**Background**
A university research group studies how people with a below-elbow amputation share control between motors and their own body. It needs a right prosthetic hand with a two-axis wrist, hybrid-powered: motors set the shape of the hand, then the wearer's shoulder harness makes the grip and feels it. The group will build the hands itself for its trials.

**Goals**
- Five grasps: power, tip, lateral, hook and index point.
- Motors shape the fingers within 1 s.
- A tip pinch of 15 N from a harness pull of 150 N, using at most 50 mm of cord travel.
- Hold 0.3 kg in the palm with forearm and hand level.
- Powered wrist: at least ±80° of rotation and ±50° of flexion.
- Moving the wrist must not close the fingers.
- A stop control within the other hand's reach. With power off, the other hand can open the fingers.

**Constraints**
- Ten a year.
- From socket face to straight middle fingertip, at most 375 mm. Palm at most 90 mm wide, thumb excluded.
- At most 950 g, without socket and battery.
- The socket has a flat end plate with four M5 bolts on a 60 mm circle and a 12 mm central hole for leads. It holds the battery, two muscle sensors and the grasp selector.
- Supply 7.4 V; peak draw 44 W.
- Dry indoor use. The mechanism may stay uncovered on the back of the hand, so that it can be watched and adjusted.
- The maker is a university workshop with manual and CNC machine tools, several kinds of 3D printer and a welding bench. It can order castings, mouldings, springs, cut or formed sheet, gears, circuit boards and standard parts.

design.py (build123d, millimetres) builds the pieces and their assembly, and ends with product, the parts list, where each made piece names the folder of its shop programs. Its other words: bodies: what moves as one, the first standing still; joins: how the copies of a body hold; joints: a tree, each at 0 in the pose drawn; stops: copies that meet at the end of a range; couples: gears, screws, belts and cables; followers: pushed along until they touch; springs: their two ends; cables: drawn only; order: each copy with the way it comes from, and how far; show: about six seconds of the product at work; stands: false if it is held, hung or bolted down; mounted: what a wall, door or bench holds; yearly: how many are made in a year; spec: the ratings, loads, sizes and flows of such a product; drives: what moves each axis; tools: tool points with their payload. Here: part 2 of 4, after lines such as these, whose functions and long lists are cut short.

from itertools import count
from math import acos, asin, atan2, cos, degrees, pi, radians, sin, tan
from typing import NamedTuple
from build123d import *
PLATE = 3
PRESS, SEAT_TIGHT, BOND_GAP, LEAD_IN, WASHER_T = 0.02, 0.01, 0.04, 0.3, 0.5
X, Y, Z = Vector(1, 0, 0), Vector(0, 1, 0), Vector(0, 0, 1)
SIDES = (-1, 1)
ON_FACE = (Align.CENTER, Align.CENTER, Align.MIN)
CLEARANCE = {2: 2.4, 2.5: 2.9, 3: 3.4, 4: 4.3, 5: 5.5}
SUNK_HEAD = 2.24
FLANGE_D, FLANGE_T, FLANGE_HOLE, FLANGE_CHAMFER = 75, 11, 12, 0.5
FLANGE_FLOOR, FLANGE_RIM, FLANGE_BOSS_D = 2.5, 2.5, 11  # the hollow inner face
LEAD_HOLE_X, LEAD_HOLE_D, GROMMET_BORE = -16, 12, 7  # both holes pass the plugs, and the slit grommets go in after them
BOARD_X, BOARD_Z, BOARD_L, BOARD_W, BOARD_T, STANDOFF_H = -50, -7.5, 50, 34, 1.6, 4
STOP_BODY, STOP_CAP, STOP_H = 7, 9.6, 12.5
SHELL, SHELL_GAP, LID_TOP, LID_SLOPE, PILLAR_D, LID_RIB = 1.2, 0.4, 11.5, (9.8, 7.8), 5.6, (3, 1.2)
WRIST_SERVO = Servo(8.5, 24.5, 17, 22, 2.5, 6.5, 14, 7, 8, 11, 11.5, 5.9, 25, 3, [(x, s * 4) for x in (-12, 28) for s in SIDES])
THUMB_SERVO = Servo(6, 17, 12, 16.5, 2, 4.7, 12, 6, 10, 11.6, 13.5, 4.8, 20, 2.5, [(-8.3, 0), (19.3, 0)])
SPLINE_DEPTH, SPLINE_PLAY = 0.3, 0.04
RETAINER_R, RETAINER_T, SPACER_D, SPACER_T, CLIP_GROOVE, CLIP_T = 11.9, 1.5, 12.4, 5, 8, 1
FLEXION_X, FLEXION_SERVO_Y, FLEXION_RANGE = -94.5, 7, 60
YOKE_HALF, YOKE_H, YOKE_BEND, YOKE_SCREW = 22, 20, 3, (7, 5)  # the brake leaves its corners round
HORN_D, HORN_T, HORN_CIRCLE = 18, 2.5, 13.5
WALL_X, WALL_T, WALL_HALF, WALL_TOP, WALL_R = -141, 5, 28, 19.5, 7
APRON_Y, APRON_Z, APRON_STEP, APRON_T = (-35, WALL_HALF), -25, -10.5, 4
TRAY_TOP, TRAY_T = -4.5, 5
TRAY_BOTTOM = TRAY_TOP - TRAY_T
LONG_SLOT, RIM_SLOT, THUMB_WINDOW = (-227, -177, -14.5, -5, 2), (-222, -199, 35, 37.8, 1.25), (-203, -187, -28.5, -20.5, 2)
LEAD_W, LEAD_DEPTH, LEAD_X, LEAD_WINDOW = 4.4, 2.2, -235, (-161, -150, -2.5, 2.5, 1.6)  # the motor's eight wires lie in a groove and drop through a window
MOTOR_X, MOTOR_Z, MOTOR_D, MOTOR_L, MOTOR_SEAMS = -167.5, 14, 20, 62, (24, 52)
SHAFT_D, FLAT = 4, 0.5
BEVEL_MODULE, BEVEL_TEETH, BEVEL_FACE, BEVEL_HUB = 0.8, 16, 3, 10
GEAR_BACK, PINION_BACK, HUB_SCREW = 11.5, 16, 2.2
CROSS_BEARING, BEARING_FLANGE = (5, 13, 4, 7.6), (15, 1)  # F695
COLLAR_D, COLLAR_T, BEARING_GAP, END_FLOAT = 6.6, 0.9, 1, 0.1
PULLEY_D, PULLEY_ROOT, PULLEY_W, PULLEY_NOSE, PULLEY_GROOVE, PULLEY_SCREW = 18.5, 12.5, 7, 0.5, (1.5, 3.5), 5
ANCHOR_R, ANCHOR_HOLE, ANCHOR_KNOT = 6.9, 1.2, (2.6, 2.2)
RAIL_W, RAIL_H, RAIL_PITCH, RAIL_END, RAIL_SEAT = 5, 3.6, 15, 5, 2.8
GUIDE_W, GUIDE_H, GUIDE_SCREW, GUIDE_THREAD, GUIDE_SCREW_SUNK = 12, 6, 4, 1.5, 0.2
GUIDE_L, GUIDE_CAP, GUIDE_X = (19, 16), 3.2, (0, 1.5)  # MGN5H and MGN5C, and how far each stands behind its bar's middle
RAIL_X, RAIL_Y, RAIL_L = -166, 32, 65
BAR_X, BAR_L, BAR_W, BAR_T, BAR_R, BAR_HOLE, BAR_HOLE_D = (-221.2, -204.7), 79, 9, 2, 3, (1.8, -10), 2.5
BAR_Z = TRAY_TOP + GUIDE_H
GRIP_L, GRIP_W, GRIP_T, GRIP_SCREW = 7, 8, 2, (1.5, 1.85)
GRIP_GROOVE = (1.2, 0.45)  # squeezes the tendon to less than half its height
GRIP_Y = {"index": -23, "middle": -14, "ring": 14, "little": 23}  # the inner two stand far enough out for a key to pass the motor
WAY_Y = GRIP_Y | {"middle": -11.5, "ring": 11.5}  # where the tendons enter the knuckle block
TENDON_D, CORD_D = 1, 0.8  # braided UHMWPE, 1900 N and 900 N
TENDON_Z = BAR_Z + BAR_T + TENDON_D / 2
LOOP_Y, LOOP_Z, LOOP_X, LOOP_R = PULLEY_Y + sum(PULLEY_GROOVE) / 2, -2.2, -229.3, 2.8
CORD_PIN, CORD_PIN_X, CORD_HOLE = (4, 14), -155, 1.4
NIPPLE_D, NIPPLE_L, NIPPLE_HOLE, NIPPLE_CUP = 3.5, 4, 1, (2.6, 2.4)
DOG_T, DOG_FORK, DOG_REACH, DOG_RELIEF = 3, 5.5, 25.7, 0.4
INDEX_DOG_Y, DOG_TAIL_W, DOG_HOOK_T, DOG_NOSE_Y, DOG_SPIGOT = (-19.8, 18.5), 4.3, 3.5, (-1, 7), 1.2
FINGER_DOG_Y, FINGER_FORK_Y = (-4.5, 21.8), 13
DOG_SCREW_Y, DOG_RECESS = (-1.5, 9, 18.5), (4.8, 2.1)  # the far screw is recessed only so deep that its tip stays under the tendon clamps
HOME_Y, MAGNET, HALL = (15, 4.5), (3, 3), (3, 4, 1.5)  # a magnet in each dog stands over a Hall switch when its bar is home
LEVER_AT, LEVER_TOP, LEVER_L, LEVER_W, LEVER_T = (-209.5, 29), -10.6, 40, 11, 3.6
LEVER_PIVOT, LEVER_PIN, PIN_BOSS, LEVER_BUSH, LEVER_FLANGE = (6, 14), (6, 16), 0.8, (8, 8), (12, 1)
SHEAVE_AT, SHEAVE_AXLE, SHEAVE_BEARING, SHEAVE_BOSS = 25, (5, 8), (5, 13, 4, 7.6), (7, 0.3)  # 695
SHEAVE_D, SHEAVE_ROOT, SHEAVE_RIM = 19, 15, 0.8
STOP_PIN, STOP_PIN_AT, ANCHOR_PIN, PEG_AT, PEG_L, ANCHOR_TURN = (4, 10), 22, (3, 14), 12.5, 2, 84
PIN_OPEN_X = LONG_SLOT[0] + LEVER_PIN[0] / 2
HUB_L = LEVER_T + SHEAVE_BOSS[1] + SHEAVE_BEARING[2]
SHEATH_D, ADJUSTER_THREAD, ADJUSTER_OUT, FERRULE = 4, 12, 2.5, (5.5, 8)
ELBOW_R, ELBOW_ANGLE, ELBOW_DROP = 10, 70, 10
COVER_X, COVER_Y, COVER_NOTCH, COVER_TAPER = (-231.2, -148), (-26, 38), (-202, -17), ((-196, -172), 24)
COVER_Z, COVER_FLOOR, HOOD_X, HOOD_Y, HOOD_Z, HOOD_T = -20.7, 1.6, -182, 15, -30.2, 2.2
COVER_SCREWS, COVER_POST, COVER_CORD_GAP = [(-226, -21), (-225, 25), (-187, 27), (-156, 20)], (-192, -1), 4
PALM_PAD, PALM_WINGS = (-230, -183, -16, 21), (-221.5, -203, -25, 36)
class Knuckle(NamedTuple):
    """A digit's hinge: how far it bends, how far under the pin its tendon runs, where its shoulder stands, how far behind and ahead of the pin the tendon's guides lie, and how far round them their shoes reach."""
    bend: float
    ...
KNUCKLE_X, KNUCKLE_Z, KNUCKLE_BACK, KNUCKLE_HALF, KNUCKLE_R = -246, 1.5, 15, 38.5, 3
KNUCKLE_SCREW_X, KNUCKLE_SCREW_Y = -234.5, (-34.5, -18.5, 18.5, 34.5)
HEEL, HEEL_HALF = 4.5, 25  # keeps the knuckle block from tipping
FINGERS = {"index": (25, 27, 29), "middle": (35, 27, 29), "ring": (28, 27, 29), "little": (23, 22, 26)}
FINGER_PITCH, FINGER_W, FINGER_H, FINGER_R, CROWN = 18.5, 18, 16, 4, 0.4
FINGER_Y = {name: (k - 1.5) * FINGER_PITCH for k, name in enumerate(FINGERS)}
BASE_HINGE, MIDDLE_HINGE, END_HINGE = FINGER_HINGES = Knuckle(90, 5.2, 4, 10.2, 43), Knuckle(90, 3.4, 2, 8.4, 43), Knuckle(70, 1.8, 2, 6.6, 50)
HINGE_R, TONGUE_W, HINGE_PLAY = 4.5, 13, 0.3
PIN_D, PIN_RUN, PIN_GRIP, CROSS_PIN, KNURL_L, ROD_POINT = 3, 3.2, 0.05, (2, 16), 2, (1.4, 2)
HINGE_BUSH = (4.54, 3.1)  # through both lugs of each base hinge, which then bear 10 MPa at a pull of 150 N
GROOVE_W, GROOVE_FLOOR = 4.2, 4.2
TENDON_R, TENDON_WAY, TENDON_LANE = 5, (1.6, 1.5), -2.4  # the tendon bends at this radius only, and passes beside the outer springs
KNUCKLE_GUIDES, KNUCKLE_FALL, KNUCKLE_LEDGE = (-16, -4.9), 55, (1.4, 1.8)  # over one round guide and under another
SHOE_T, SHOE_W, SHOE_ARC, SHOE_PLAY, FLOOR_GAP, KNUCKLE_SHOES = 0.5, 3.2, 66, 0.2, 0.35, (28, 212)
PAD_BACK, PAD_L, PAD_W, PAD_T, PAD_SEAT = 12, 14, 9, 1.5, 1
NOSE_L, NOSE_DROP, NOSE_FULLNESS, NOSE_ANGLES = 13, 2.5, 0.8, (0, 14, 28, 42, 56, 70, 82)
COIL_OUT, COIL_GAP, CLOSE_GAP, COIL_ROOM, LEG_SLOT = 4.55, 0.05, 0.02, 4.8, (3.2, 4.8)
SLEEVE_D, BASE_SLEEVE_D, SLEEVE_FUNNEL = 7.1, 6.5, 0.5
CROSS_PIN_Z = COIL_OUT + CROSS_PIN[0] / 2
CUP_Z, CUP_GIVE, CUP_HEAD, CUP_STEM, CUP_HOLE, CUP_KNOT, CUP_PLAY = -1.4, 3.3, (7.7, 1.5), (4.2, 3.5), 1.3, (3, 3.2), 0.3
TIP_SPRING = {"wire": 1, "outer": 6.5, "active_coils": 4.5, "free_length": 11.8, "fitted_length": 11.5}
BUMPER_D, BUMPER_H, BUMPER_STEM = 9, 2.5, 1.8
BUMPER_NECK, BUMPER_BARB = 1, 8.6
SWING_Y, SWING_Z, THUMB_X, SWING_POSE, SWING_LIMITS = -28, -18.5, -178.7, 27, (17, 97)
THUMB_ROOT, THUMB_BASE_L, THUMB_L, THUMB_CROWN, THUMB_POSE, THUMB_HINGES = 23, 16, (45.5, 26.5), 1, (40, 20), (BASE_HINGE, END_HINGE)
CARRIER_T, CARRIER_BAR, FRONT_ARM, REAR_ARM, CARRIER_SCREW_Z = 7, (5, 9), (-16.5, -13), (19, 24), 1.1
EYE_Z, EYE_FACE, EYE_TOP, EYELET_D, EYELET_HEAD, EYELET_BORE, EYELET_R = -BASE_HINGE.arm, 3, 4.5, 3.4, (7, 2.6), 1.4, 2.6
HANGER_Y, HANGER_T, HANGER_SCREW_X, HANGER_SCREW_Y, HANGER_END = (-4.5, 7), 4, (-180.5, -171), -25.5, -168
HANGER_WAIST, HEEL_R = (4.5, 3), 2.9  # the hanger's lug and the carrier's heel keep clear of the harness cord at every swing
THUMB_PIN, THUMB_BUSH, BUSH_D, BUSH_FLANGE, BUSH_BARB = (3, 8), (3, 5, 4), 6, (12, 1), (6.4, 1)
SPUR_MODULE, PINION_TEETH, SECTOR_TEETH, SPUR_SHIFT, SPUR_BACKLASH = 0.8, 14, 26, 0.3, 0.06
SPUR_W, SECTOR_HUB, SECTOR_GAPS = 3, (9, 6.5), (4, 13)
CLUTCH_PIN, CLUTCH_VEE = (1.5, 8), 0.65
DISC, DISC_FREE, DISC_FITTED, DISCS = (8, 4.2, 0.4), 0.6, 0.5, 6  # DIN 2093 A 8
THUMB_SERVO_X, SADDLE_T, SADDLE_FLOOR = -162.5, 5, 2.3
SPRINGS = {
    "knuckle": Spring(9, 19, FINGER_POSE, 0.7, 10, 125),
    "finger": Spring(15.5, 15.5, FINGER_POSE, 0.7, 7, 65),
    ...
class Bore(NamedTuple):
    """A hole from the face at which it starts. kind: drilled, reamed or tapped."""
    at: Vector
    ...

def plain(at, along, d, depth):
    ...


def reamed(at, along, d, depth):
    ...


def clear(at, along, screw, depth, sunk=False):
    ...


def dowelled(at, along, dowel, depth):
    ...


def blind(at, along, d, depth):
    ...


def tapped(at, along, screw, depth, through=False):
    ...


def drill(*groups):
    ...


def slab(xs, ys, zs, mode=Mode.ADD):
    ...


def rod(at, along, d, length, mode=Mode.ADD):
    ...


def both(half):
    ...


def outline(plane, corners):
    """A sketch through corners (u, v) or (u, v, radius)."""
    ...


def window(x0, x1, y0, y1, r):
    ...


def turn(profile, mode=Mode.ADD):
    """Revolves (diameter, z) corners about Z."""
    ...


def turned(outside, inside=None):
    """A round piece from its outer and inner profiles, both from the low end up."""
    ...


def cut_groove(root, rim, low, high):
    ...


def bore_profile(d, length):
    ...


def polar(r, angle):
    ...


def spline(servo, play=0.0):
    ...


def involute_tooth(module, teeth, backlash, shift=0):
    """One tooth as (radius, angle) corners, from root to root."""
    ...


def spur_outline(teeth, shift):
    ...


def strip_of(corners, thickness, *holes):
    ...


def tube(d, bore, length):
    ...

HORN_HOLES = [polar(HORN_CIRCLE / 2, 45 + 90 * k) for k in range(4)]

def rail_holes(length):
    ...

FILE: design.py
BEARING_SPACER = tube(COLLAR_D, CROSS_BEARING[0] + 0.1, BEARING_GAP)


def make_bearing_spacer():
    return turned(*BEARING_SPACER)


PULLEY_PROFILE = ([(COLLAR_D, 0), (COLLAR_D, PULLEY_NOSE), (PULLEY_D, PULLEY_NOSE), (PULLEY_D, PULLEY_W - 0.5), (PULLEY_D - 1, PULLEY_W)], bore_profile(CROSS_BEARING[0] + 0.03, PULLEY_W))
PULLEY_TAP = [tapped((PULLEY_D / 2, 0, PULLEY_SCREW), -X, 2, PULLEY_D / 2, True)]
PULLEY_ANCHOR = [blind((-ANCHOR_R, 0, PULLEY_W), -Z, *ANCHOR_KNOT), plain((-ANCHOR_R, 0, PULLEY_W), -Z, ANCHOR_HOLE, PULLEY_W - PULLEY_GROOVE[1])]


def make_pulley():
    """The strand's stopper knot sits in the hole in its face, and a dead turn stays on the drum at either end of the stroke."""
    with BuildPart() as pulley:
        add(turned(*PULLEY_PROFILE))
        cut_groove(PULLEY_ROOT, PULLEY_D, *PULLEY_GROOVE)
        drill(PULLEY_TAP, PULLEY_ANCHOR)
    return pulley.part


# Bars and dogs are built about the middle of a bar's underside. The screws into the guide blocks stop 0.3 short of their threads' end.
INDEX_BAR_SCREWS, FINGER_BAR_SCREWS = ([Bore(Vector(x, y + dy, BAR_T), -Z, CLEARANCE[2], BAR_T, sink=2 * (SUNK_HEAD + GUIDE_SCREW_SUNK)) for y in both(RAIL_Y) for dy in both(GUIDE_SCREW)] for x in GUIDE_X)
GRIP_SCREWS = [clear((s * GRIP_SCREW[0], s * GRIP_SCREW[1], GRIP_T), -Z, 2, GRIP_T) for s in SIDES]
INDEX_DOG_SCREWS = [clear((0, y, -DOG_T), Z, 2, DOG_T, sunk=True) for y in DOG_SCREW_Y[:2]]
FINGER_DOG_SCREWS = [INDEX_DOG_SCREWS[0], clear((0, DOG_SCREW_Y[2], DOG_RECESS[1] - DOG_FORK), Z, 2, DOG_FORK - DOG_RECESS[1], sunk=True)]
INDEX_MAGNET_SEAT, FINGER_MAGNET_SEAT = ([plain((0, y, -DOG_T), Z, MAGNET[0] + 0.1, DOG_T)] for y in HOME_Y)


def bar_taps(fingers, dog_screws):
    spots = [b.at + Y * GRIP_Y[name] for name in fingers for b in GRIP_SCREWS] + [b.at for b in dog_screws]
    return [tapped((at.X, at.Y, BAR_T), -Z, 2, BAR_T, True) for at in spots]


INDEX_BAR_TAPS, FINGER_BAR_TAPS = bar_taps(["index"], INDEX_DOG_SCREWS), bar_taps(["middle", "ring", "little"], FINGER_DOG_SCREWS)
INDEX_BAR_HOLE = [plain((*BAR_HOLE, BAR_T), -Z, BAR_HOLE_D, BAR_T)]
BAR_OUTLINE = window(*both(BAR_W / 2), *both(BAR_L / 2), BAR_R)


def make_index_bar():
    return strip_of(BAR_OUTLINE, BAR_T, INDEX_BAR_SCREWS, INDEX_BAR_TAPS, INDEX_BAR_HOLE)


def make_finger_bar():
    return strip_of(BAR_OUTLINE, BAR_T, FINGER_BAR_SCREWS, FINGER_BAR_TAPS)


def make_tendon_clamp():
    """Slackened, it lets the tendon be drawn to length; a stopper knot then goes behind it."""
    with BuildPart() as clamp:
        extrude(outline(Plane.XY, window(*both(GRIP_L / 2), *both(GRIP_W / 2), 1)), GRIP_T)
        slab(both(GRIP_L), both(GRIP_GROOVE[0] / 2), (0, GRIP_GROOVE[1]), Mode.SUBTRACT)
        drill(GRIP_SCREWS)
    return clamp.part


BAR_PITCH = BAR_X[1] - BAR_X[0]
HOOK = (BAR_PITCH, BAR_PITCH + DOG_HOOK_T, -DOG_REACH, INDEX_DOG_Y[0] + DOG_TAIL_W, 0.5)
HOOK_HOLE = [Bore(Vector(BAR_PITCH + DOG_HOOK_T, -LOOP_Y, LOOP_Z - BAR_Z), -X, CORD_HOLE, DOG_HOOK_T, sink=CORD_HOLE + 4 * LEAD_IN)]


def make_index_dog():
    """The near nipple pushes its hook, and the lever's pin its notch; its nose pushes the finger dog"""
    half, (near, far), (face, end, reach, tail, r), nose = BAR_W / 2, INDEX_DOG_Y, HOOK, BAR_PITCH - BAR_W / 2
    notch = PIN_OPEN_X + LEVER_PIN[0] / 2 - BAR_X[0]
    plan = [(-half, near, 2), (face, near, 2.2), (face, reach, r), (end, reach, r), (end, tail, r), (half, tail, 2.2), (half, DOG_NOSE_Y[0], 2.2), (nose, DOG_NOSE_Y[0], r), (nose, DOG_NOSE_Y[1], r), (half, DOG_NOSE_Y[1], 2.2),
            (half, far, 2), (-half, far, 2), (-half, LONG_SLOT[3], r), (notch, LONG_SLOT[3], 2.2), (notch, LONG_SLOT[2], 2.2), (-half, LONG_SLOT[2], r)]
    with BuildPart() as dog:
        extrude(outline(Plane.XY, plan), DOG_T, dir=-Z)
        extrude(outline(Plane.XY, window(*HOOK)), DOG_FORK, dir=-Z)
        rod((*BAR_HOLE, 0), Z, BAR_HOLE_D - 0.1, DOG_SPIGOT)
        slab((half - 1, end), both(DOG_REACH), (-DOG_RELIEF, 0), Mode.SUBTRACT)
        drill(INDEX_DOG_SCREWS, INDEX_MAGNET_SEAT, HOOK_HOLE)
    return dog.part


def make_finger_dog():
    """The far nipple pushes its fork, whose root keeps its full depth past the far screw"""
    half = BAR_W / 2
    with BuildPart() as dog:
        slab(both(half), FINGER_DOG_Y, (-DOG_T, 0))
        slab(both(half), (FINGER_FORK_Y, FINGER_DOG_Y[1]), (-DOG_FORK, 0))
        slab((0, half), (FINGER_FORK_Y, DOG_REACH), (-DOG_FORK, 0))
        rod(FINGER_DOG_SCREWS[1].at, -Z, *DOG_RECESS, Mode.SUBTRACT)
        for name in ("ring", "little"):
            for bore in GRIP_SCREWS:
                rod((bore.at.X, bore.at.Y + GRIP_Y[name], 0), -Z, CLEARANCE[2] + 0.2, DOG_RELIEF, Mode.SUBTRACT)
        drill(FINGER_DOG_SCREWS, FINGER_MAGNET_SEAT, [plain((0, LOOP_Y, LOOP_Z - BAR_Z), X, CORD_HOLE, half)])
    return dog.part


NIPPLE_PROFILE = [(NIPPLE_D, 0), (NIPPLE_D, NIPPLE_L)]


def make_nipple():
    """The knot that joins strand and elastic sits in its cup"""
    with BuildPart() as nipple:
        add(turned(NIPPLE_PROFILE))
        drill([plain((0, 0, 0), Z, NIPPLE_HOLE, NIPPLE_L), blind((0, 0, NIPPLE_L), -Z, *NIPPLE_CUP)])
    return nipple.part


# The lever's top is z = 0; x runs from its pivot to its pin.
LEVER_SEATS = [reamed((0, 0, 0), -Z, LEVER_BUSH[0], HUB_L), dowelled((LEVER_L, 0, PIN_BOSS), -Z, LEVER_PIN, LEVER_T + PIN_BOSS), dowelled((SHEAVE_AT, 0, 0), -Z, SHEAVE_AXLE, LEVER_T + SHEAVE_BOSS[1])]


def make_harness_lever():
    with BuildPart() as lever:
        with BuildSketch():
            SlotCenterPoint((LEVER_L / 2, 0), (LEVER_L, 0), LEVER_W)
        extrude(amount=-LEVER_T)
        rod((0, 0, 0), -Z, LEVER_W, HUB_L)
        rod((LEVER_L, 0, 0), Z, LEVER_W, PIN_BOSS)
        rod((SHEAVE_AT, 0, -LEVER_T), -Z, *SHEAVE_BOSS)
        rod((PEG_AT, 0, -LEVER_T), -Z, ANCHOR_PIN[0], PEG_L)
        drill(LEVER_SEATS)
    return lever.part


SHEAVE_W = SHEAVE_BEARING[2]
SHEAVE_PROFILE = ([(SHEAVE_D, 0), (SHEAVE_D, SHEAVE_W)], [(d, SHEAVE_W - z) for d, z in bore_profile(SHEAVE_BEARING[1] - SEAT_TIGHT, SHEAVE_W)[::-1]])


def make_sheave():
    """The gaps to the lever and to the cover are narrower than the cord, so that it stays in the groove"""
    with BuildPart() as sheave:
        add(turned(*SHEAVE_PROFILE))
        cut_groove(SHEAVE_ROOT, SHEAVE_D, SHEAVE_RIM, SHEAVE_W - SHEAVE_RIM)
    return sheave.part


# Cover and pad have the forearm's own x and y, and the cover its z too; the pad lies on z = 0.
COVER_HOLES = [clear((x, y, COVER_Z), Z, 2.5, TRAY_BOTTOM - COVER_Z, sunk=True) for x, y in COVER_SCREWS]


def make_palm_cover():
    (front, rear), (near, far), (notch, edge), (taper, waist), floor = COVER_X, COVER_Y, COVER_NOTCH, COVER_TAPER, COVER_Z + COVER_FLOOR
    plan = outline(Plane.XY.offset(COVER_Z), [(front, near, 4), (notch, near, 2), (notch, edge), (rear, edge), (rear, waist), (taper[1], waist, 10), (taper[0], far, 10), (front, far, 8)])
    hood = lambda inset: outline(Plane.XZ.offset(-edge), [(HOOD_X + inset, floor), (HOOD_X + inset, HOOD_Z + inset, 4.5 - inset), (rear, HOOD_Z + inset), (rear, floor)])
    with BuildPart() as cover:
        extrude(plan, TRAY_BOTTOM - COVER_Z, dir=Z)
        extrude(hood(0), HOOD_Y - edge, dir=Y)
        with BuildSketch(Plane.XY.offset(floor)):
            offset(Pos(0, 0, -COVER_Z) * plan, -SHELL, kind=Kind.INTERSECTION)
        extrude(amount=TRAY_BOTTOM - floor, mode=Mode.SUBTRACT)
        slab((notch - SHELL, rear), (edge - COVER_CORD_GAP, waist - SHELL), (floor, TRAY_BOTTOM), Mode.SUBTRACT)
        extrude(hood(HOOD_T), HOOD_Y - HOOD_T - edge, dir=Y, mode=Mode.SUBTRACT)
        for at in [*COVER_SCREWS, COVER_POST]:
            rod((*at, COVER_Z), Z, PILLAR_D + 1, TRAY_BOTTOM - COVER_Z)
        rod((*LEVER_AT, floor), Z, LEVER_W, LEVER_TOP - HUB_L - 0.1 - floor)
        drill(COVER_HOLES)
    return cover.part


def make_palm_pad():
    (x0, x1, y0, y1), (w0, w1, near, far) = PALM_PAD, PALM_WINGS
    plan = [(x0, y0), (w0, y0), (w0, near), (w1, near), (w1, y0), (x1, y0), (x1, y1), (w1, y1), (w1, far), (w0, far), (w0, y1), (x0, y1)]
    return strip_of([(x, y, 3) for x, y in plan], PAD_T)


# ---------------------------------------------------------------- digits: x toward the tip, z out of the back
def section(x, width, top, bottom, r):
    with BuildSketch(Plane.YZ.offset(x)) as sketch:
        with Locations((0, (top + bottom) / 2)):
            RectangleRounded(width, top - bottom, r)
    return sketch.sketch


def hinge_relief(x, hinge, way):
    """What lies beyond a hinge: a shoulder on the back stops it straight, a bevel on the palm side stops it bent."""
    far = FINGER_H
    with BuildSketch(Plane.XZ) as relief:
        with BuildLine():
            Polyline((x + hinge.lip, far), (x + hinge.lip, 0), (x - way * 0.1, 0), (x - way * (far * hinge.slope + 0.1), -far), (x + way * far, -far), (x + way * far, far), close=True)
        make_face()
        with Locations((x, 0)):
            Circle(HINGE_R, mode=Mode.SUBTRACT)
    return relief.sketch


def cut_socket(x, y0, y1, way):
    """Room between y0 and y1 for the other piece's round end."""
    r = HINGE_R + HINGE_PLAY
    rod((x, y0, 0), Y, 2 * r, y1 - y0, Mode.SUBTRACT)
    slab((x, x + way * r), (y0, y1), both(r), Mode.SUBTRACT)


GUIDE_D = 2 * TENDON_R - TENDON_D
SHOE_R = GUIDE_D / 2 - SHOE_T


class Shoe(NamedTuple):
    """Where a shoe lies: the centre of its guide, the angle of its middle from z toward x, and the way round in which it slides out."""
    centre: Vector
    middle: float
    out: int

    @property
    def place(self):
        return Pos(self.centre) * Rot(0, self.middle, 0)


def shoe_under(tendon, hinge, out):
    return Shoe(tendon - Z * TENDON_R, out * (hinge.reach - SHOE_ARC / 2), out)


def shoe_section(place, width, thickness):
    with BuildSketch(Plane(place * Rot(0, 90, 0))) as section:
        with Locations((-SHOE_R, 0)):
            Rectangle(thickness, width, align=(Align.MAX, Align.CENTER))
    return section.sketch


def make_guide_shoe():
    with BuildPart() as shoe:
        revolve(shoe_section(Rot(0, -SHOE_ARC / 2, 0), SHOE_W, SHOE_T), Axis.Y, SHOE_ARC)
    return shoe.part


def cut_shoe_slots(shoes):
    """A shoe is slid round into its slot as far as it goes, and bonded; its edges lie in the channel's walls."""
    for shoe in shoes:
        end = shoe.place * Rot(0, -shoe.out * SHOE_ARC / 2, 0)
        revolve(shoe_section(end, SHOE_W + SHOE_PLAY, SHOE_T + SHOE_PLAY), Axis(shoe.centre, Y * shoe.out), 1.5 * SHOE_ARC, mode=Mode.SUBTRACT)


class Segment(NamedTuple):
    """A length of a digit: its hinges (a tip has no second one), and how far off the middle the tendon comes in and runs on."""
    length: float
    root: Knuckle
    end: Knuckle
    entry: float
    lane: float

    @property
    def coil_room(self):
        """At the base the tendon passes under the spring, at the other hinges beside it."""
        side = -1 if self.lane > 0 else 1
        return both(COIL_ROOM) if self.root is BASE_HINGE else sorted((self.lane + side * TENDON_WAY[0] / 2, side * COIL_ROOM))

    @property
    def cup_seat(self):
        return self.length - BUMPER_H - BUMPER_STEM - CUP_HEAD[1]

    @property
    def way(self):
        """The tendon at the hinge, and at both ends of the channel's flat floor."""
        pin = Vector(0, self.entry, -self.root.arm)
        if not self.end:
            floor, cup = self.cup_seat - TIP_SPRING["fitted_length"], self.cup_seat - CUP_STEM[1]
            return pin, pin + X * self.root.guide, Vector(floor, self.lane * (cup - floor) / (cup - self.root.guide), pin.Z)
        leaves = Vector(self.length - self.end.guide, self.lane, -self.end.arm)
        return pin, Vector(self.root.guide, self.entry + (self.lane - self.entry) * self.root.guide / leaves.X, pin.Z), leaves

    @property
    def shoes(self):
        return [shoe_under(at, hinge, out) for at, hinge, out in zip(self.way[1:], (self.root, self.end), SIDES) if hinge]

    @property
    def holes(self):
        root = tight_hole(0, 0, HINGE_BUSH[0], TONGUE_W) if self.root is BASE_HINGE else pin_hole(0, 0, PIN_RUN, TONGUE_W)
        return [root, *[tight_hole(self.length, 0, PIN_D)] * bool(self.end), tight_hole(self.cross_pin, CROSS_PIN_Z, CROSS_PIN[0])]

    @property
    def cross_pin(self):
        return self.length / 2 - (0 if self.end else 1)


def digit_of(lengths, hinges, entry, lane):
    return [Segment(length, root, end, lane if k else entry, lane) for k, (length, root, end) in enumerate(zip(lengths, hinges, (*hinges[1:], None)))]


SHAPES = {name: digit_of(lengths, FINGER_HINGES, FINGER_Y[name] - WAY_Y[name], -TENDON_LANE if name == "little" else TENDON_LANE) for name, lengths in FINGERS.items()}
SHAPES["thumb"] = digit_of(THUMB_L, THUMB_HINGES, 0, TENDON_LANE)


def cut_tongue(segment):
    extrude(hinge_relief(0, segment.root, -1), FINGER_W, both=True, mode=Mode.SUBTRACT)
    for y0, y1 in ((-FINGER_W, -TONGUE_W / 2), segment.coil_room, (TONGUE_W / 2, FINGER_W)):
        cut_socket(0, y0, y1, -1)


def cut_fork(x, hinge):
    extrude(hinge_relief(x, hinge, 1), FINGER_W, both=True, mode=Mode.SUBTRACT)
    cut_socket(x, *both(TONGUE_W / 2 + HINGE_PLAY), 1)


def cut_way(side, path):
    """Cuts a side view of the tendon's way along its path in plan."""
    edges = [[(x, y + half) for x, y in path] for half in both(TENDON_WAY[0] / 2)]
    with BuildPart() as way:
        extrude(side, KNUCKLE_HALF, both=True)
        extrude(outline(Plane.XY, edges[0] + edges[1][::-1]), FINGER_H, both=True, mode=Mode.INTERSECT)
    add(way.part, mode=Mode.SUBTRACT)


def cut_channel(pin, start, end, past=FINGER_H):
    """The floor rounds off beyond start and end, and the channel opens there to the palm side."""
    a, b, roof = Vector(start.X, start.Z - TENDON_R), Vector(end.X, end.Z - TENDON_R), GUIDE_D / 2 + TENDON_WAY[1]
    early, first, last = roof * tan(atan2(b.Y - a.Y, b.X - a.X) / 2), pin.X - HINGE_R - 1, end.X + past
    rise = [(a.X - early, a.Y + roof, TENDON_R), (b.X - early, b.Y + roof)] * (b.Y > a.Y)
    with BuildSketch(Plane.XZ) as side:
        add(outline(Plane.XY, [(first, a.Y), (a.X, a.Y), (b.X, b.Y), (last, b.Y), (last, b.Y + roof), *rise[::-1], (first, a.Y + roof)]))
        SlotCenterPoint((a + b) / 2, b, GUIDE_D - 2 * FLOOR_GAP, mode=Mode.SUBTRACT)
    knee = start if start.Y == pin.Y else pin
    cut_way(side.sketch, [(first, pin.Y), (knee.X, knee.Y), (end.X, end.Y), (last, end.Y)])


def cut_back(start, end, legs_end, legs=both(COIL_ROOM)):
    """The groove along the back, and under it the slot in which the springs' legs lie."""
    slab((start, end), both(GROOVE_W / 2), (GROOVE_FLOOR, FINGER_H), Mode.SUBTRACT)
    slab((start, legs_end), legs, LEG_SLOT, Mode.SUBTRACT)


def pin_hole(x, z, d, width, y=0):
    return Bore(Vector(x, y + width / 2, z), -Y, d, width, sink=d + 2 * LEAD_IN)


def tight_hole(x, z, pin, width=FINGER_W, y=0):
    return pin_hole(x, z, round(pin - PIN_GRIP, 2), width, y)._replace(kind="reamed")


def phalanx_of(segment, crown=CROWN):
    half, length = FINGER_H / 2, segment.length
    with BuildPart() as phalanx:
        loft([section(x, FINGER_W, half + rise, -half - rise, FINGER_R) for x, rise in ((-HINGE_R - 1, -CROWN), (length / 2, crown), (length + HINGE_R + 1, -CROWN))])
        cut_tongue(segment)
        cut_fork(length, segment.end)
        cut_back(0, length + HINGE_R, length)
        cut_channel(*segment.way)
        cut_shoe_slots(segment.shoes)
        drill(segment.holes)
    return phalanx.part


def nose_section(start, angle):
    """The nose is a dome that grows rounder, and drops toward the palm side, as it narrows."""
    scale = cos(radians(angle)) ** NOSE_FULLNESS
    x, z = start + NOSE_L * sin(radians(angle)) / sin(radians(NOSE_ANGLES[-1])), NOSE_DROP * (scale - 1)
    return section(x, FINGER_W * scale, z + scale * FINGER_H / 2, z - scale * FINGER_H / 2, FINGER_R * scale * (2 - scale))


def tip_of(segment, give=CUP_GIVE):
    """give: how far the cup may sink before its head meets the shoulder."""
    half, length, (pin, start, floor) = FINGER_H / 2, segment.length, segment.way
    nose, pad = Vector(length - BUMPER_H, 0, CUP_Z), length - PAD_BACK
    with BuildPart() as tip:
        extrude(section(-HINGE_R - 1, FINGER_W, half, -half, FINGER_R), length - NOSE_L + HINGE_R + 1)
        loft([nose_section(length - NOSE_L, angle) for angle in NOSE_ANGLES])
        slab((nose.X, length + 1), both(FINGER_W), both(FINGER_H), Mode.SUBTRACT)
        cut_tongue(segment)
        cut_back(0, length, SPRINGS["finger"].ahead + 0.5)
        cut_channel(pin, start, floor, 0.5)
        cut_shoe_slots(segment.shoes)
        rod(nose, -X, CUP_HEAD[0] + CUP_PLAY, nose.X - segment.cup_seat + give, Mode.SUBTRACT)
        rod(nose - X * BUMPER_NECK, -X, BUMPER_BARB + 0.1, BUMPER_STEM - BUMPER_NECK, Mode.SUBTRACT)
        rod(nose, -X, TIP_SPRING["outer"] + CUP_PLAY if give else CUP_STEM[0] + 2 * CUP_PLAY, nose.X - floor.X, Mode.SUBTRACT)
        extrude(outline(Plane.XY.offset(PAD_SEAT - half), window(pad - PAD_L / 2 - 0.2, pad + PAD_L / 2 + 0.2, *both(PAD_W / 2 + 0.2), 2.2)), 2 * PAD_SEAT, dir=-Z, mode=Mode.SUBTRACT)
        drill(segment.holes)
    return tip.part


def make_index_base():
    return phalanx_of(SHAPES["index"][0])


def make_middle_base():
    return phalanx_of(SHAPES["middle"][0])


def make_ring_base():
    return phalanx_of(SHAPES["ring"][0])


def make_little_base():
    return phalanx_of(SHAPES["little"][0])


def make_middle_phalanx():
    return phalanx_of(SHAPES["index"][1])


def make_little_phalanx():
    return phalanx_of(SHAPES["little"][1])


def make_thumb_phalanx():
    return phalanx_of(SHAPES["thumb"][0], THUMB_CROWN)


def make_fingertip():
    return tip_of(SHAPES["index"][2])


def make_little_fingertip():
    return tip_of(SHAPES["little"][2])


def make_thumb_tip():
    return tip_of(SHAPES["thumb"][1], give=0)


CUP_PROFILE = [(CUP_STEM[0] - 2 * LEAD_IN, -CUP_STEM[1]), (CUP_STEM[0], LEAD_IN - CUP_STEM[1]), (CUP_STEM[0], 0), (CUP_HEAD[0], 0), CUP_HEAD]
CUP_WAY = Bore(Vector(0, 0, -CUP_STEM[1]), Z, CUP_HOLE, CUP_STEM[1], sink=CUP_HOLE + 2 * LEAD_IN)


def make_knot_cup():
    with BuildPart() as cup:
        add(turned(CUP_PROFILE))
        drill([CUP_WAY, blind((0, 0, CUP_HEAD[1]), -Z, *CUP_KNOT)])
    return cup.part

def make_tip_spring():
    return turned(*tube(TIP_SPRING["outer"], TIP_SPRING["outer"] - 2 * TIP_SPRING["wire"], TIP_SPRING["fitted_length"]))


def make_grip_pad():
    with BuildPart() as pad:
        with BuildSketch():
            RectangleRounded(PAD_L, PAD_W, 2)
        extrude(amount=PAD_T)
    return pad.part


OVER_GUIDE, UNDER_GUIDE = Vector(KNUCKLE_GUIDES[0], TENDON_Z - KNUCKLE_Z - TENDON_R), Vector(KNUCKLE_GUIDES[1], TENDON_R - BASE_HINGE.arm)
INSERT_D, INSERT_L = 3.5, 5.7
OUTER_LUG = KNUCKLE_HALF - FINGER_Y["little"] - TONGUE_W / 2 - HINGE_PLAY
KNUCKLE_ROD_SEATS = [tight_hole(0, 0, PIN_D, OUTER_LUG, KNUCKLE_HALF - OUTER_LUG / 2)]
KNUCKLE_ROD_WAY = [pin_hole(0, 0, PIN_RUN, FINGER_PITCH - TONGUE_W, y - FINGER_PITCH / 2 - HINGE_PLAY) for y in FINGER_Y.values()]
BLOCK_SHOES = [Shoe(Vector(guide.X, -y, guide.Y), middle, -1) for y in WAY_Y.values() for guide, middle in zip((OVER_GUIDE, UNDER_GUIDE), KNUCKLE_SHOES)]


def knuckle_way():
    """The tendon comes level from its clamp, over one round guide, and under another to the hinge."""
    over, under, roof, fall = OVER_GUIDE, UNDER_GUIDE, OVER_GUIDE.Y + GUIDE_D / 2 + TENDON_WAY[1], Vector(polar(FINGER_H / 2, -KNUCKLE_FALL))
    with BuildSketch(Plane.XZ) as side:
        Polygon((over.X - 1, roof), (over.X - 1, over.Y), over + fall, (0, over.Y + fall.Y), (0, under.Y), under, (over.X + GUIDE_D / 3, roof), align=None)
        SlotCenterPoint(over + fall / 2, over + fall, GUIDE_D - 2 * FLOOR_GAP, mode=Mode.SUBTRACT)
        with Locations(under):
            Circle(GUIDE_D / 2 - FLOOR_GAP, mode=Mode.SUBTRACT)
    return side.sketch


def make_knuckle_block():
    top, foot, heel, loop = FINGER_H / 2, TRAY_TOP - KNUCKLE_Z, -KNUCKLE_BACK - HEEL, KNUCKLE_X - LOOP_X - CORD_D / 2
    with BuildSketch(Plane.XY.offset(foot)) as loop_way:
        add(outline(Plane.XY, window(2 * heel, loop + CORD_HOLE, *both(KNUCKLE_HALF), 1)))
        add(outline(Plane.XY, window(3 * heel, loop, *both(LOOP_Y - CORD_D / 2), LOOP_R - CORD_D / 2)), mode=Mode.SUBTRACT)
    with BuildPart() as block:
        slab((-KNUCKLE_BACK, HINGE_R + 1), both(KNUCKLE_HALF), (foot, top))
        fillet(block.edges().filter_by(Axis.X).group_by(Axis.Z)[-1], KNUCKLE_R)
        slab((heel, -KNUCKLE_BACK), both(HEEL_HALF), (foot, foot + HEEL))
        slab((-KNUCKLE_BACK - KNUCKLE_LEDGE[0], -KNUCKLE_BACK), both(HEEL_HALF), (foot, KNUCKLE_LEDGE[1]))
        extrude(loop_way.sketch, LOOP_Z - TRAY_TOP + CORD_HOLE / 2, dir=Z, mode=Mode.SUBTRACT)
        extrude(hinge_relief(0, BASE_HINGE, 1), KNUCKLE_HALF, both=True, mode=Mode.SUBTRACT)
        for name, y in FINGER_Y.items():
            cut_socket(0, -y - TONGUE_W / 2 - HINGE_PLAY, -y + TONGUE_W / 2 + HINGE_PLAY, 1)
            slab((-SPRINGS["knuckle"].back - 1, 0), (-y - COIL_ROOM, -y + COIL_ROOM), (LEG_SLOT[0], COIL_OUT), Mode.SUBTRACT)
            cut_way(knuckle_way(), [(heel, -WAY_Y[name]), (0, -WAY_Y[name])])
        cut_shoe_slots(BLOCK_SHOES)
        slab((heel, KNUCKLE_X - LEAD_X), both(LEAD_W / 2), (foot, top - 1.5), Mode.SUBTRACT)
        slab((heel, KNUCKLE_X - LONG_SLOT[0] + HINGE_PLAY), [-y for y in LONG_SLOT[2:4]], (foot, foot + HEEL), Mode.SUBTRACT)
        for y in KNUCKLE_SCREW_Y:
            rod((KNUCKLE_X - KNUCKLE_SCREW_X, y, foot), Z, INSERT_D, INSERT_L + 1, Mode.SUBTRACT)
        drill(KNUCKLE_ROD_SEATS, KNUCKLE_ROD_WAY)
    return block.part


ROD_PROFILE = [(PIN_D, -KNUCKLE_HALF), (PIN_D, KNUCKLE_HALF - ROD_POINT[1]), (ROD_POINT[0], KNUCKLE_HALF)]


def make_knuckle_rod():
    """Its point finds the holes and bushes; its low end is knurled, and goes in last."""
    return turned(ROD_PROFILE)


def sleeve_for(d, bore, length):
    """Its funnel takes what is pushed through it."""
    return [(d, 0), (d, length)], [(bore, 0), (bore, length - SLEEVE_FUNNEL), (bore + 2 * SLEEVE_FUNNEL, length)]


BASE_SLEEVE_L, SLEEVE_L = (segment.coil_room[1] - segment.coil_room[0] - HINGE_PLAY for segment in SHAPES["index"][:2])
BASE_SLEEVE, SLEEVE = sleeve_for(BASE_SLEEVE_D, round(HINGE_BUSH[0] + 0.1, 1), BASE_SLEEVE_L), sleeve_for(SLEEVE_D, PIN_RUN - 0.1, SLEEVE_L)
HINGE_BUSH_PROFILE = ([(HINGE_BUSH[0], 0), (HINGE_BUSH[0], TONGUE_W - LEAD_IN), (HINGE_BUSH[0] - 2 * LEAD_IN, TONGUE_W)], tube(*HINGE_BUSH, TONGUE_W)[1])


def make_hinge_bush():
    return turned(*HINGE_BUSH_PROFILE)


def make_base_sleeve():
    return turned(*BASE_SLEEVE)


def make_spring_sleeve():
    return turned(*SLEEVE)


def spring_ends(kind):
    """Leg tips and coil ends of a spring about its hinge."""
    s = SPRINGS[kind]
    bent = Rot(0, s.angle, 0)
    return Vector(-s.back, -s.half, s.r), Vector(0, -s.half, s.r), (bent * Pos(0, s.half, s.r)).position, (bent * Pos(s.ahead, s.half, s.r)).position


def torsion_spring(kind):
    s, (tail, start, end, tip) = SPRINGS[kind], spring_ends(kind)
    with BuildPart() as spring:
        coil = Plane((0, start.Y, 0), x_dir=Z, z_dir=Y) * Edge.make_helix(s.pitch, end.Y - start.Y, s.r)
        with BuildSketch(Plane(start, z_dir=coil % 0)):
            Circle(s.wire / 2)
        sweep(path=coil, is_frenet=True)
        for face, way, length in zip(spring.faces().filter_by(GeomType.PLANE).sort_by(Axis.Y), (tail - start, tip - end), (s.back, s.ahead)):
            extrude(face, length, dir=way.normalized())
    return spring.part


def make_knuckle_spring():
    return torsion_spring("knuckle")


def make_finger_spring():
    return torsion_spring("finger")


def make_long_spring():
    return torsion_spring("long")


def make_thumb_base_spring():
    return torsion_spring("thumb base")


def make_thumb_end_spring():
    return torsion_spring("thumb end")


def make_lever_spring():
    return torsion_spring("lever")


# ---------------------------------------------------------------- thumb mount: z along the swing axis, x out along the thumb
THUMB_BASE_PIN = -9
THUMB_BASE_WAY = [Vector(x, 0, EYE_Z) for x in (-THUMB_BASE_L, CARRIER_BAR[1] - THUMB_ROOT, -BASE_HINGE.guide)]
THUMB_BASE_SHOES = [shoe_under(THUMB_BASE_WAY[2], BASE_HINGE, 1)]
THUMB_BASE_HOLES = [tight_hole(0, 0, PIN_D), tight_hole(THUMB_BASE_PIN, CROSS_PIN_Z, CROSS_PIN[0])]


def make_thumb_base():
    half = FINGER_H / 2
    with BuildPart() as base:
        extrude(section(-THUMB_BASE_L, FINGER_W, half, -half, FINGER_R), THUMB_BASE_L + HINGE_R + 1)
        cut_fork(0, BASE_HINGE)
        cut_back(-THUMB_BASE_L, HINGE_R, 0, (-COIL_ROOM, -GROOVE_W / 2 - 1))
        slab((-THUMB_BASE_L, CARRIER_BAR[1] - THUMB_ROOT), both(CARRIER_T / 2 + 0.1), both(FINGER_H), Mode.SUBTRACT)
        cut_channel(THUMB_BASE_WAY[0], THUMB_BASE_WAY[0] - X, THUMB_BASE_WAY[2])
        cut_shoe_slots(THUMB_BASE_SHOES)
        rod((0, 0, CARRIER_SCREW_Z), -X, 2.3, THUMB_BASE_L, Mode.SUBTRACT)
        drill(THUMB_BASE_HOLES)
    return base.part


CARRIER_HEEL = -4
CARRIER_SHAFT_SEAT = [reamed((0, 0, REAR_ARM[1]), -Z, SHAFT_D, REAR_ARM[1] - REAR_ARM[0])]
CARRIER_PIN_SEAT = [reamed((0, 0, FRONT_ARM[1]), -Z, THUMB_PIN[0], FRONT_ARM[1] - FRONT_ARM[0])]  # the pin is set in retaining compound
CARRIER_CROSS_HOLE = [plain((0, CARRIER_T / 2, sum(REAR_ARM) / 2), -Y, CLUTCH_PIN[0], CARRIER_T)]
CARRIER_HOLES = [plain((EYE_FACE, 0, z), X, d, CARRIER_BAR[1] - EYE_FACE) for z, d in ((CARRIER_SCREW_Z, 3.1), (EYE_Z, EYELET_D + 0.1))]


def make_thumb_carrier():
    inner, outer = CARRIER_BAR
    side = [(outer, FRONT_ARM[0], 2), (outer, REAR_ARM[1], 5), (CARRIER_HEEL, REAR_ARM[1]), (CARRIER_HEEL, REAR_ARM[0]), (inner, REAR_ARM[0], 2),
            (inner, EYE_TOP, 1.6), (EYE_FACE, EYE_TOP), (EYE_FACE, FRONT_ARM[1], 1.6), (-EYE_FACE, FRONT_ARM[1]), (-EYE_FACE, FRONT_ARM[0])]
    with BuildPart() as carrier:
        extrude(outline(Plane.XZ, side), CARRIER_T / 2, both=True)
        fillet([edge for edge in carrier.edges().filter_by(Axis.Z) if abs(edge.center().X + EYE_FACE) < 0.01], HEEL_R)
        drill(CARRIER_SHAFT_SEAT, CARRIER_PIN_SEAT, CARRIER_CROSS_HOLE, CARRIER_HOLES)
    return carrier.part


SECTOR_Z = REAR_ARM[1] + DISCS * DISC_FITTED
CLUTCH_PIN_Z = (sum(REAR_ARM) / 2, SECTOR_Z + SECTOR_HUB[1] - CLUTCH_VEE + CLUTCH_PIN[0] / 2 / sin(radians(45)))  # through the carrier, and in the vee
SHAFT_COLLAR_Z = (SECTOR_Z + SECTOR_HUB[1] + CLUTCH_PIN[0], WALL_X - BUSH_BARB[1] - END_FLOAT - THUMB_X)
THUMB_SHAFT_END = WALL_X + APRON_T + BUSH_FLANGE[1] + 0.3 - THUMB_X
THUMB_SHAFT_PROFILE = [(SHAFT_D - 0.63, REAR_ARM[0] - 0.5), (SHAFT_D - 0.03, REAR_ARM[0] - 0.2), (SHAFT_D - 0.03, SHAFT_COLLAR_Z[0]), (BUSH_D - 0.4, SHAFT_COLLAR_Z[0]), (BUSH_D - 0.4, SHAFT_COLLAR_Z[1]),
                       (SHAFT_D - 0.06, SHAFT_COLLAR_Z[1]), (SHAFT_D - 0.06, THUMB_SHAFT_END - 0.3), (SHAFT_D - 0.66, THUMB_SHAFT_END)]
THUMB_SHAFT_HOLES = [plain((0, SHAFT_D / 2, z), -Y, CLUTCH_PIN[0], SHAFT_D) for z in CLUTCH_PIN_Z]


def make_thumb_shaft():
    with BuildPart() as shaft:
        add(turned(THUMB_SHAFT_PROFILE))
        drill(THUMB_SHAFT_HOLES)
    return shaft.part


BUSH_PROFILE = ([(BUSH_D - 0.5, -BUSH_BARB[1]), (BUSH_BARB[0], -0.2), (BUSH_BARB[0], APRON_T), (BUSH_FLANGE[0], APRON_T), (BUSH_FLANGE[0], APRON_T + BUSH_FLANGE[1])],
                [(d, z - BUSH_BARB[1]) for d, z in bore_profile(SHAFT_D + 0.1, BUSH_BARB[1] + APRON_T + BUSH_FLANGE[1])])
BUSH_SEAT_D = BUSH_D + 0.06


def make_thumb_bush():
    """A barb behind the wall keeps it from creeping out."""
    with BuildPart() as bush:
        add(turned(*BUSH_PROFILE))
        cut_groove(BUSH_SEAT_D, BUSH_BARB[0], 0, APRON_T)
    return bush.part


PINION_D, SECTOR_D = (SPUR_MODULE * (teeth + 2 + 2 * shift) for teeth, shift in ((PINION_TEETH, SPUR_SHIFT), (SECTOR_TEETH, -SPUR_SHIFT)))
SECTOR_EDGES = [(gap + 0.5) * 360 / SECTOR_TEETH for gap in SECTOR_GAPS]


def sector_sketch():
    """The hub, and the fan in which the teeth are left."""
    with BuildSketch() as fan:
        Polygon((0, 0), *[polar(2 * SECTOR_D, a) for a in (SECTOR_EDGES[0], sum(SECTOR_EDGES) / 2, SECTOR_EDGES[1])], align=None)
        Circle(SECTOR_HUB[0] / 2)
        fillet([fan.vertices().sort_by_distance((*polar(SECTOR_HUB[0] / 2, a), 0))[0] for a in SECTOR_EDGES], 1.6)
    return fan.sketch


def make_thumb_sector():
    with BuildPart() as sector:
        extrude(outline(Plane.XY, spur_outline(SECTOR_TEETH, -SPUR_SHIFT)), SPUR_W)
        extrude(sector_sketch(), SPUR_W, mode=Mode.INTERSECT)
        rod((0, 0, 0), Z, *SECTOR_HUB)
        drill([reamed((0, 0, SECTOR_HUB[1]), -Z, SHAFT_D, SECTOR_HUB[1])])
        extrude(outline(Plane.XZ, [(-CLUTCH_VEE, SECTOR_HUB[1]), (0, SECTOR_HUB[1] - CLUTCH_VEE), (CLUTCH_VEE, SECTOR_HUB[1])]), SECTOR_HUB[0], both=True, mode=Mode.SUBTRACT)
    return sector.part


PINION_W = THUMB_SERVO.tip - THUMB_SERVO.boss - 0.1


def make_thumb_pinion():
    with BuildPart() as pinion:
        extrude(outline(Plane.XY, spur_outline(PINION_TEETH, SPUR_SHIFT)), PINION_W)
        extrude(outline(Plane.XY, spline(THUMB_SERVO, SPLINE_PLAY)), PINION_W, mode=Mode.SUBTRACT)  # 20-tooth servo spline
    return pinion.part


# The hanger starts at its front face on the swing axis, with the forearm's directions.
HANGER_X = THUMB_X + FRONT_ARM[0] - END_FLOAT - HANGER_T
HANGER_TOP = TRAY_BOTTOM - SWING_Z
HANGER_SEAT = [reamed((0, 0, 0), X, THUMB_BUSH[1], HANGER_T)]  # H7: the bush is made oversize for it
HANGER_TAPS = [tapped((x - HANGER_X, HANGER_SCREW_Y - SWING_Y, HANGER_TOP), -Z, 2.5, PLATE, True) for x in HANGER_SCREW_X]


def make_thumb_hanger():
    (near, far), (waist, rise) = HANGER_Y, HANGER_WAIST
    with BuildPart() as hanger:
        extrude(outline(Plane.YZ, [(near, HANGER_TOP), (near, near, 4), (waist, near, 4), (waist, rise, 4.2), (far, HANGER_TOP - PLATE), (far, HANGER_TOP)]), HANGER_T, dir=X)
        slab((0, HANGER_END - HANGER_X), HANGER_Y, (HANGER_TOP - PLATE, HANGER_TOP))
        drill(HANGER_SEAT, HANGER_TAPS)
    return hanger.part


# The saddle has the thumb servo's own directions: x across the palm, y toward the tray, z toward the wrist.
SADDLE_TOP_TAPS = [tapped((x, HANGER_TOP, -SADDLE_T / 2), -Y, 2, 4) for x, _ in THUMB_SERVO.holes]
SADDLE_LUG_TAPS = [tapped((x, 0, 0), -Z, 2, SADDLE_T, True) for x, _ in THUMB_SERVO.holes]


def make_servo_saddle():
    """Cradles the servo from below; the leads pass between the servo and the tray."""
    left, right, floor = -THUMB_SERVO.short, THUMB_SERVO.long, -THUMB_SERVO.width / 2 - 0.7
    face = [(left - THUMB_SERVO.lug_l, HANGER_TOP), (left - THUMB_SERVO.lug_l, floor - SADDLE_FLOOR, 3), (right + THUMB_SERVO.lug_l, floor - SADDLE_FLOOR, 3), (right + THUMB_SERVO.lug_l, HANGER_TOP),
            (right + 0.1, HANGER_TOP), (right + 0.1, floor, 1.1), (left - 0.1, floor, 1.1), (left - 0.1, HANGER_TOP)]
    with BuildPart() as saddle:
        extrude(outline(Plane.XY, face), SADDLE_T, dir=-Z)
        drill(SADDLE_TOP_TAPS, SADDLE_LUG_TAPS)
    return saddle.part


# ---------------------------------------------------------------- bought parts
def hex_socket(z, flats, depth):
    with BuildSketch(Plane.XY.offset(z)) as key:
        RegularPolygon(flats / 2, 6, major_radius=False)
    return extrude(key.sketch, -depth, mode=Mode.PRIVATE)


def make_screw(standard, d, length):
    """Bears on z = 0; the shank points down."""
    heads = {"ISO4762": {2: (3.8, 2), 3: (5.5, 3)}, "ISO7380": {2.5: (4.7, 1.4), 3: (5.7, 1.65), 5: (9.5, 2.75)}, "ISO7045": {2: (4, 1.6)}, "TAPPING": {2.9: (5.5, 2.4)}, "low head": {2: (3.5, 0.7)}}
    tip = [(0, -length), (0.76 * d, -length), (d, 0.12 * d - length)]
    if standard == "ISO10642":
        top, head = 0, [(d, (d - SUNK_HEAD * d) / 2), (SUNK_HEAD * d, 0)]
    elif standard == "ISO4026":
        top, head = 0, [(d, 0)]
    else:
        across, top = heads[standard][d]
        crown = {"ISO7380": [(1, 0.15), (0.91, 0.4), (0.72, 0.74), (0.48, 1)], "ISO7045": [(1, 0.45), (0.85, 0.8), (0.6, 1)], "TAPPING": [(1, 0.55), (0.65, 1)]}.get(standard, [(1, 0.9), (0.92, 1)])
        head = [(d, 0), (across, 0)] + [(across * a, top * h) for a, h in crown]
    with BuildPart() as screw:
        turn(tip + head + [(0, top)])
        add(hex_socket(top, d * {"ISO4762": 0.8, "ISO4026": 0.45}.get(standard, 0.4 if standard == "ISO7380" else 0.55), 0.4 * d if standard != "low head" else 0.5), mode=Mode.SUBTRACT)
    return screw.part


def make_nut(d, flats, height):
    with BuildPart() as nut:
        with BuildSketch():
            RegularPolygon(flats / 2, 6, major_radius=False)
        extrude(amount=height)
        turn([(d, 0), (flats, 0), (flats * 1.16, 0.5), (flats * 1.16, height - 0.5), (flats, height), (d, height)], Mode.INTERSECT)
    return nut.part


def make_dowel(d, length):
    return turned([(0.8 * d, 0), (d, 0.1 * d), (d, length - 0.1 * d), (0.8 * d, length)])


def make_inner_ring(bearing):
    return turned(*tube(bearing[3], bearing[0], bearing[2]))


def make_outer_ring(bearing, flange=None):
    _, outside, width, ring = bearing
    edge = [(flange[0], 0), flange, (outside, flange[1])] if flange else [(outside, 0)]
    return turned(edge + [(outside, width)], [(outside - 1.8, 0), (outside - 1.8, 0.3), (ring + 0.1, 0.3), (ring + 0.1, width - 0.3), (outside - 1.8, width - 0.3), (outside - 1.8, width)])


def make_lever_bush():
    (d, length), (flange, t), bore = LEVER_BUSH, LEVER_FLANGE, LEVER_PIVOT[0] + 0.04
    return turned([(d - 0.6, t - length), (d + PRESS, t - length + 0.5), (d + PRESS, 0), (flange, 0), (flange, t)], [(bore, t - length), (bore, t)])


def make_bumper():
    """It snaps in, and is the knot cup's front stop; a fingernail lifts it out when the tendon is renewed."""
    neck = (CUP_HEAD[0] + CUP_PLAY) / 2
    with BuildPart() as bumper:
        with BuildSketch(Plane.XZ):
            with BuildLine():
                Polyline((0, BUMPER_H), (0, -BUMPER_STEM), (neck - LEAD_IN, -BUMPER_STEM), (BUMPER_BARB / 2, -BUMPER_NECK), (neck, -BUMPER_NECK), (neck, 0), (BUMPER_D / 2, 0))
                TangentArc((0, BUMPER_H), (BUMPER_D / 2, 0), tangent=(1, 0))
            make_face()
        revolve(axis=Axis.Z)
    return bumper.part


def make_disc_spring():
    """As fitted, standing on its outer edge."""
    outside, bore, t = DISC
    return turned([(outside, 0), (outside, t)], [(bore, DISC_FITTED - t), (bore, DISC_FITTED)])


def make_block_of(length, width, height):
    with BuildPart() as block:
        Box(length, width, height, align=ON_FACE)
    return block.part


def make_stop_button():
    return turned([(3, STOP_BODY), (3, STOP_BODY + 0.5), (STOP_CAP, STOP_BODY + 0.5), (STOP_CAP, STOP_H - 0.8), (STOP_CAP - 1.6, STOP_H)])


def make_e_clip():
    with BuildPart() as clip:
        add(turned(*tube(16, CLIP_GROOVE, CLIP_T)))
        slab((0, 8), both(0.41 * CLIP_GROOVE), (0, CLIP_T), Mode.SUBTRACT)
    return clip.part


def make_standoff():
    with BuildPart() as standoff:
        with BuildSketch():
            RegularPolygon(2, 6, major_radius=False)
        extrude(amount=STANDOFF_H)
        rod((0, 0, 0), -Z, 2.5, PLATE)
        rod((0, 0, STANDOFF_H), -Z, 2.5, STANDOFF_H - 1, Mode.SUBTRACT)
    return standoff.part


def make_grommet():
    lip, bore = LEAD_HOLE_D + 1.8, GROMMET_BORE
    return turned([(lip - 1, -1), (lip, -0.5), (lip, 0), (LEAD_HOLE_D, 0), (LEAD_HOLE_D, PLATE), (lip, PLATE), (lip, PLATE + 0.5), (lip - 1, PLATE + 1)], [(bore, -1), (bore, PLATE + 1)])


def make_flange_grommet():
    """Pushed into the flange's centre hole from the inside, so that the socket face stays flat."""
    lip, plug = FLANGE_HOLE + 1.6, FLANGE_HOLE + 0.1
    return turned([(plug - 1, -FLANGE_FLOOR), (plug, 0.5 - FLANGE_FLOOR), (plug, 0), (lip, 0), (lip, 1)], [(plug - 2, -FLANGE_FLOOR), (plug - 2, -0.5), (GROMMET_BORE, 0), (GROMMET_BORE, 1)])


def make_eyelet():
    """Its head bears on z = 0."""
    (head, height), length = EYELET_HEAD, CARRIER_BAR[1] - EYE_FACE
    with BuildPart() as eyelet:
        revolve(outline(Plane.XZ, [(EYELET_BORE / 2, -height, EYELET_R), (head / 2, -height), (head / 2, 0), (EYELET_D / 2, 0), (EYELET_D / 2, length), (EYELET_BORE / 2, length)]), Axis.Z)
    return eyelet.part


ELBOW_END = Pos(ELBOW_R, 0, ADJUSTER_OUT) * Rot(0, ELBOW_ANGLE, 0) * Pos(-ELBOW_R, 0, 0)


def make_adjuster():
    """The wall's rear face is z = 0; a nut on each side of the wall sets the stem's length and the elbow's aim."""
    end = Plane(ELBOW_END)
    with BuildPart() as adjuster:
        with BuildSketch(Plane.XY.offset(ADJUSTER_OUT)) as pipe:
            Circle(SHEATH_D / 2)
            Circle(TENDON_WAY[0] / 2, mode=Mode.SUBTRACT)
        extrude(pipe.sketch, -ADJUSTER_THREAD)
        revolve(pipe.sketch, Axis((ELBOW_R, 0, ADJUSTER_OUT), Y), ELBOW_ANGLE)
        rod(end.origin, end.z_dir, *FERRULE)
        rod(end.origin, end.z_dir, TENDON_WAY[0], FERRULE[1], Mode.SUBTRACT)
        rod(end.offset(1).origin, end.z_dir, SHEATH_D, FERRULE[1], Mode.SUBTRACT)
    return adjuster.part


def make_servo_case(servo):
    half = servo.width / 2
    with BuildPart() as case:
        extrude(outline(Plane.XY.offset(-servo.below), window(-servo.short, servo.long, -half, half, 1)), servo.below + servo.lug_t + 1.5)
        fillet(case.edges().group_by(Axis.Z)[0], 0.8)
        extrude(outline(Plane.XY, window(-servo.short, 0.55 * servo.long, -half, half, 1)), servo.case)
        extrude(outline(Plane.XY, window(-servo.short - servo.lug_l, servo.long + servo.lug_l, *both(servo.lug_w / 2), 1)), servo.lug_t)
        rod((0, 0, 0), Z, servo.boss_d, servo.boss)
        rod((0, 0, servo.boss), -Z, servo.spline_d + 0.1, 5, Mode.SUBTRACT)
        drill([plain((x, y, 0), Z, servo.screw - 0.2, servo.lug_t) for x, y in servo.holes])
    return case.part


def output_tap(servo):
    return [Bore(Vector(0, 0, servo.tip), -Z, servo.screw, 7, "tapped")]


def make_servo_output(servo):
    with BuildPart() as output:
        rod((0, 0, servo.boss), -Z, servo.spline_d, 5)
        extrude(outline(Plane.XY.offset(servo.boss), spline(servo)), servo.tip - servo.boss)
        drill(output_tap(servo))
    return output.part


HORN_FACE = YOKE_HALF - PLATE - FLEXION_SERVO_Y
HORN_TAPS = [tapped((x, y, HORN_FACE), -Z, 2.5, HORN_T, True) for x, y in HORN_HOLES]


def make_horn():
    with BuildPart() as horn:
        rod((0, 0, HORN_FACE), -Z, HORN_D, HORN_T)
        rod((0, 0, WRIST_SERVO.boss + 0.3), Z, 9, 2)
        extrude(outline(Plane.XY.offset(WRIST_SERVO.tip), spline(WRIST_SERVO, SPLINE_PLAY)), -4, mode=Mode.SUBTRACT)
        drill(HORN_TAPS, [clear((0, 0, HORN_FACE), -Z, 3, HORN_T)])
    return horn.part


def make_gearmotor():
    seams = [corner for z in MOTOR_SEAMS[::-1] for corner in ((MOTOR_D, -z - 0.25), (MOTOR_D - 0.6, -z), (MOTOR_D, -z + 0.25))]
    with BuildPart() as motor:
        add(turned([(MOTOR_D - 1, -MOTOR_L), (MOTOR_D, -MOTOR_L + 0.5), *seams, (MOTOR_D, -0.3), (MOTOR_D - 0.6, 0), (7, 0), (7, 0.6)]))
        rod((0, 0, 0.6), -Z, SHAFT_D + 0.1, 6.6, Mode.SUBTRACT)
    return motor.part


def make_motor_shaft():
    with BuildPart() as shaft:
        rod((0, 0, -6), Z, SHAFT_D, 18)
        slab((SHAFT_D / 2 - FLAT, SHAFT_D), both(SHAFT_D), (1.5, 12), Mode.SUBTRACT)
    return shaft.part


def gear_tap(back):
    return [tapped((BEVEL_HUB / 2, 0, back - HUB_SCREW), -X, 3, BEVEL_HUB / 2, True)]


def make_mitre_gear(back):
    """The pitch cone's apex is the origin; back: the mounting distance."""
    slope = cos(radians(45))
    cone = BEVEL_MODULE * BEVEL_TEETH / 2 / slope
    heel = lambda r: (r * slope, (2 * cone - r) * slope)
    tooth = [(heel(r)[0] / heel(r)[1], a / slope) for r, a in involute_tooth(BEVEL_MODULE, BEVEL_TEETH / slope, 0.12)]
    teeth = lambda z: outline(Plane.XY.offset(z), [polar(z * spread, a + 360 * k / BEVEL_TEETH) for k in range(BEVEL_TEETH) for spread, a in tooth])
    toe = 1 - BEVEL_FACE / cone
    (tip_r, tip_z), (root_r, root_z) = heel(cone + 1.2 * BEVEL_MODULE), heel(cone - 1.4 * BEVEL_MODULE)
    with BuildPart() as gear:
        loft([teeth(3), teeth(8)], ruled=True)
        turn([(0, root_z * toe), (2 * root_r * toe, root_z * toe), (2 * tip_r * toe, tip_z * toe), (2 * tip_r, tip_z), (2 * root_r, root_z), (0, root_z)], Mode.INTERSECT)
        rod((0, 0, back), -Z, BEVEL_HUB, back - root_z + 0.2)
        drill([plain((0, 0, 0), Z, SHAFT_D, back)], gear_tap(back))
    return gear.part


def rail_section(play):
    half, top = RAIL_W / 2 + play, RAIL_H + play
    side = [(half, 0), (half, 2), (half - 0.5, 2.5), (half, 3), (half, top)]
    return outline(Plane.YZ, side + [(-y, z) for y, z in side[::-1]])


def make_rail(length):
    with BuildPart() as rail:
        extrude(rail_section(0), length, dir=-X)
        for x in rail_holes(length):
            drill([clear((x, 0, 0), Z, 2, RAIL_H), plain((x, 0, RAIL_SEAT), Z, 3.6, RAIL_H)])
    return rail.part
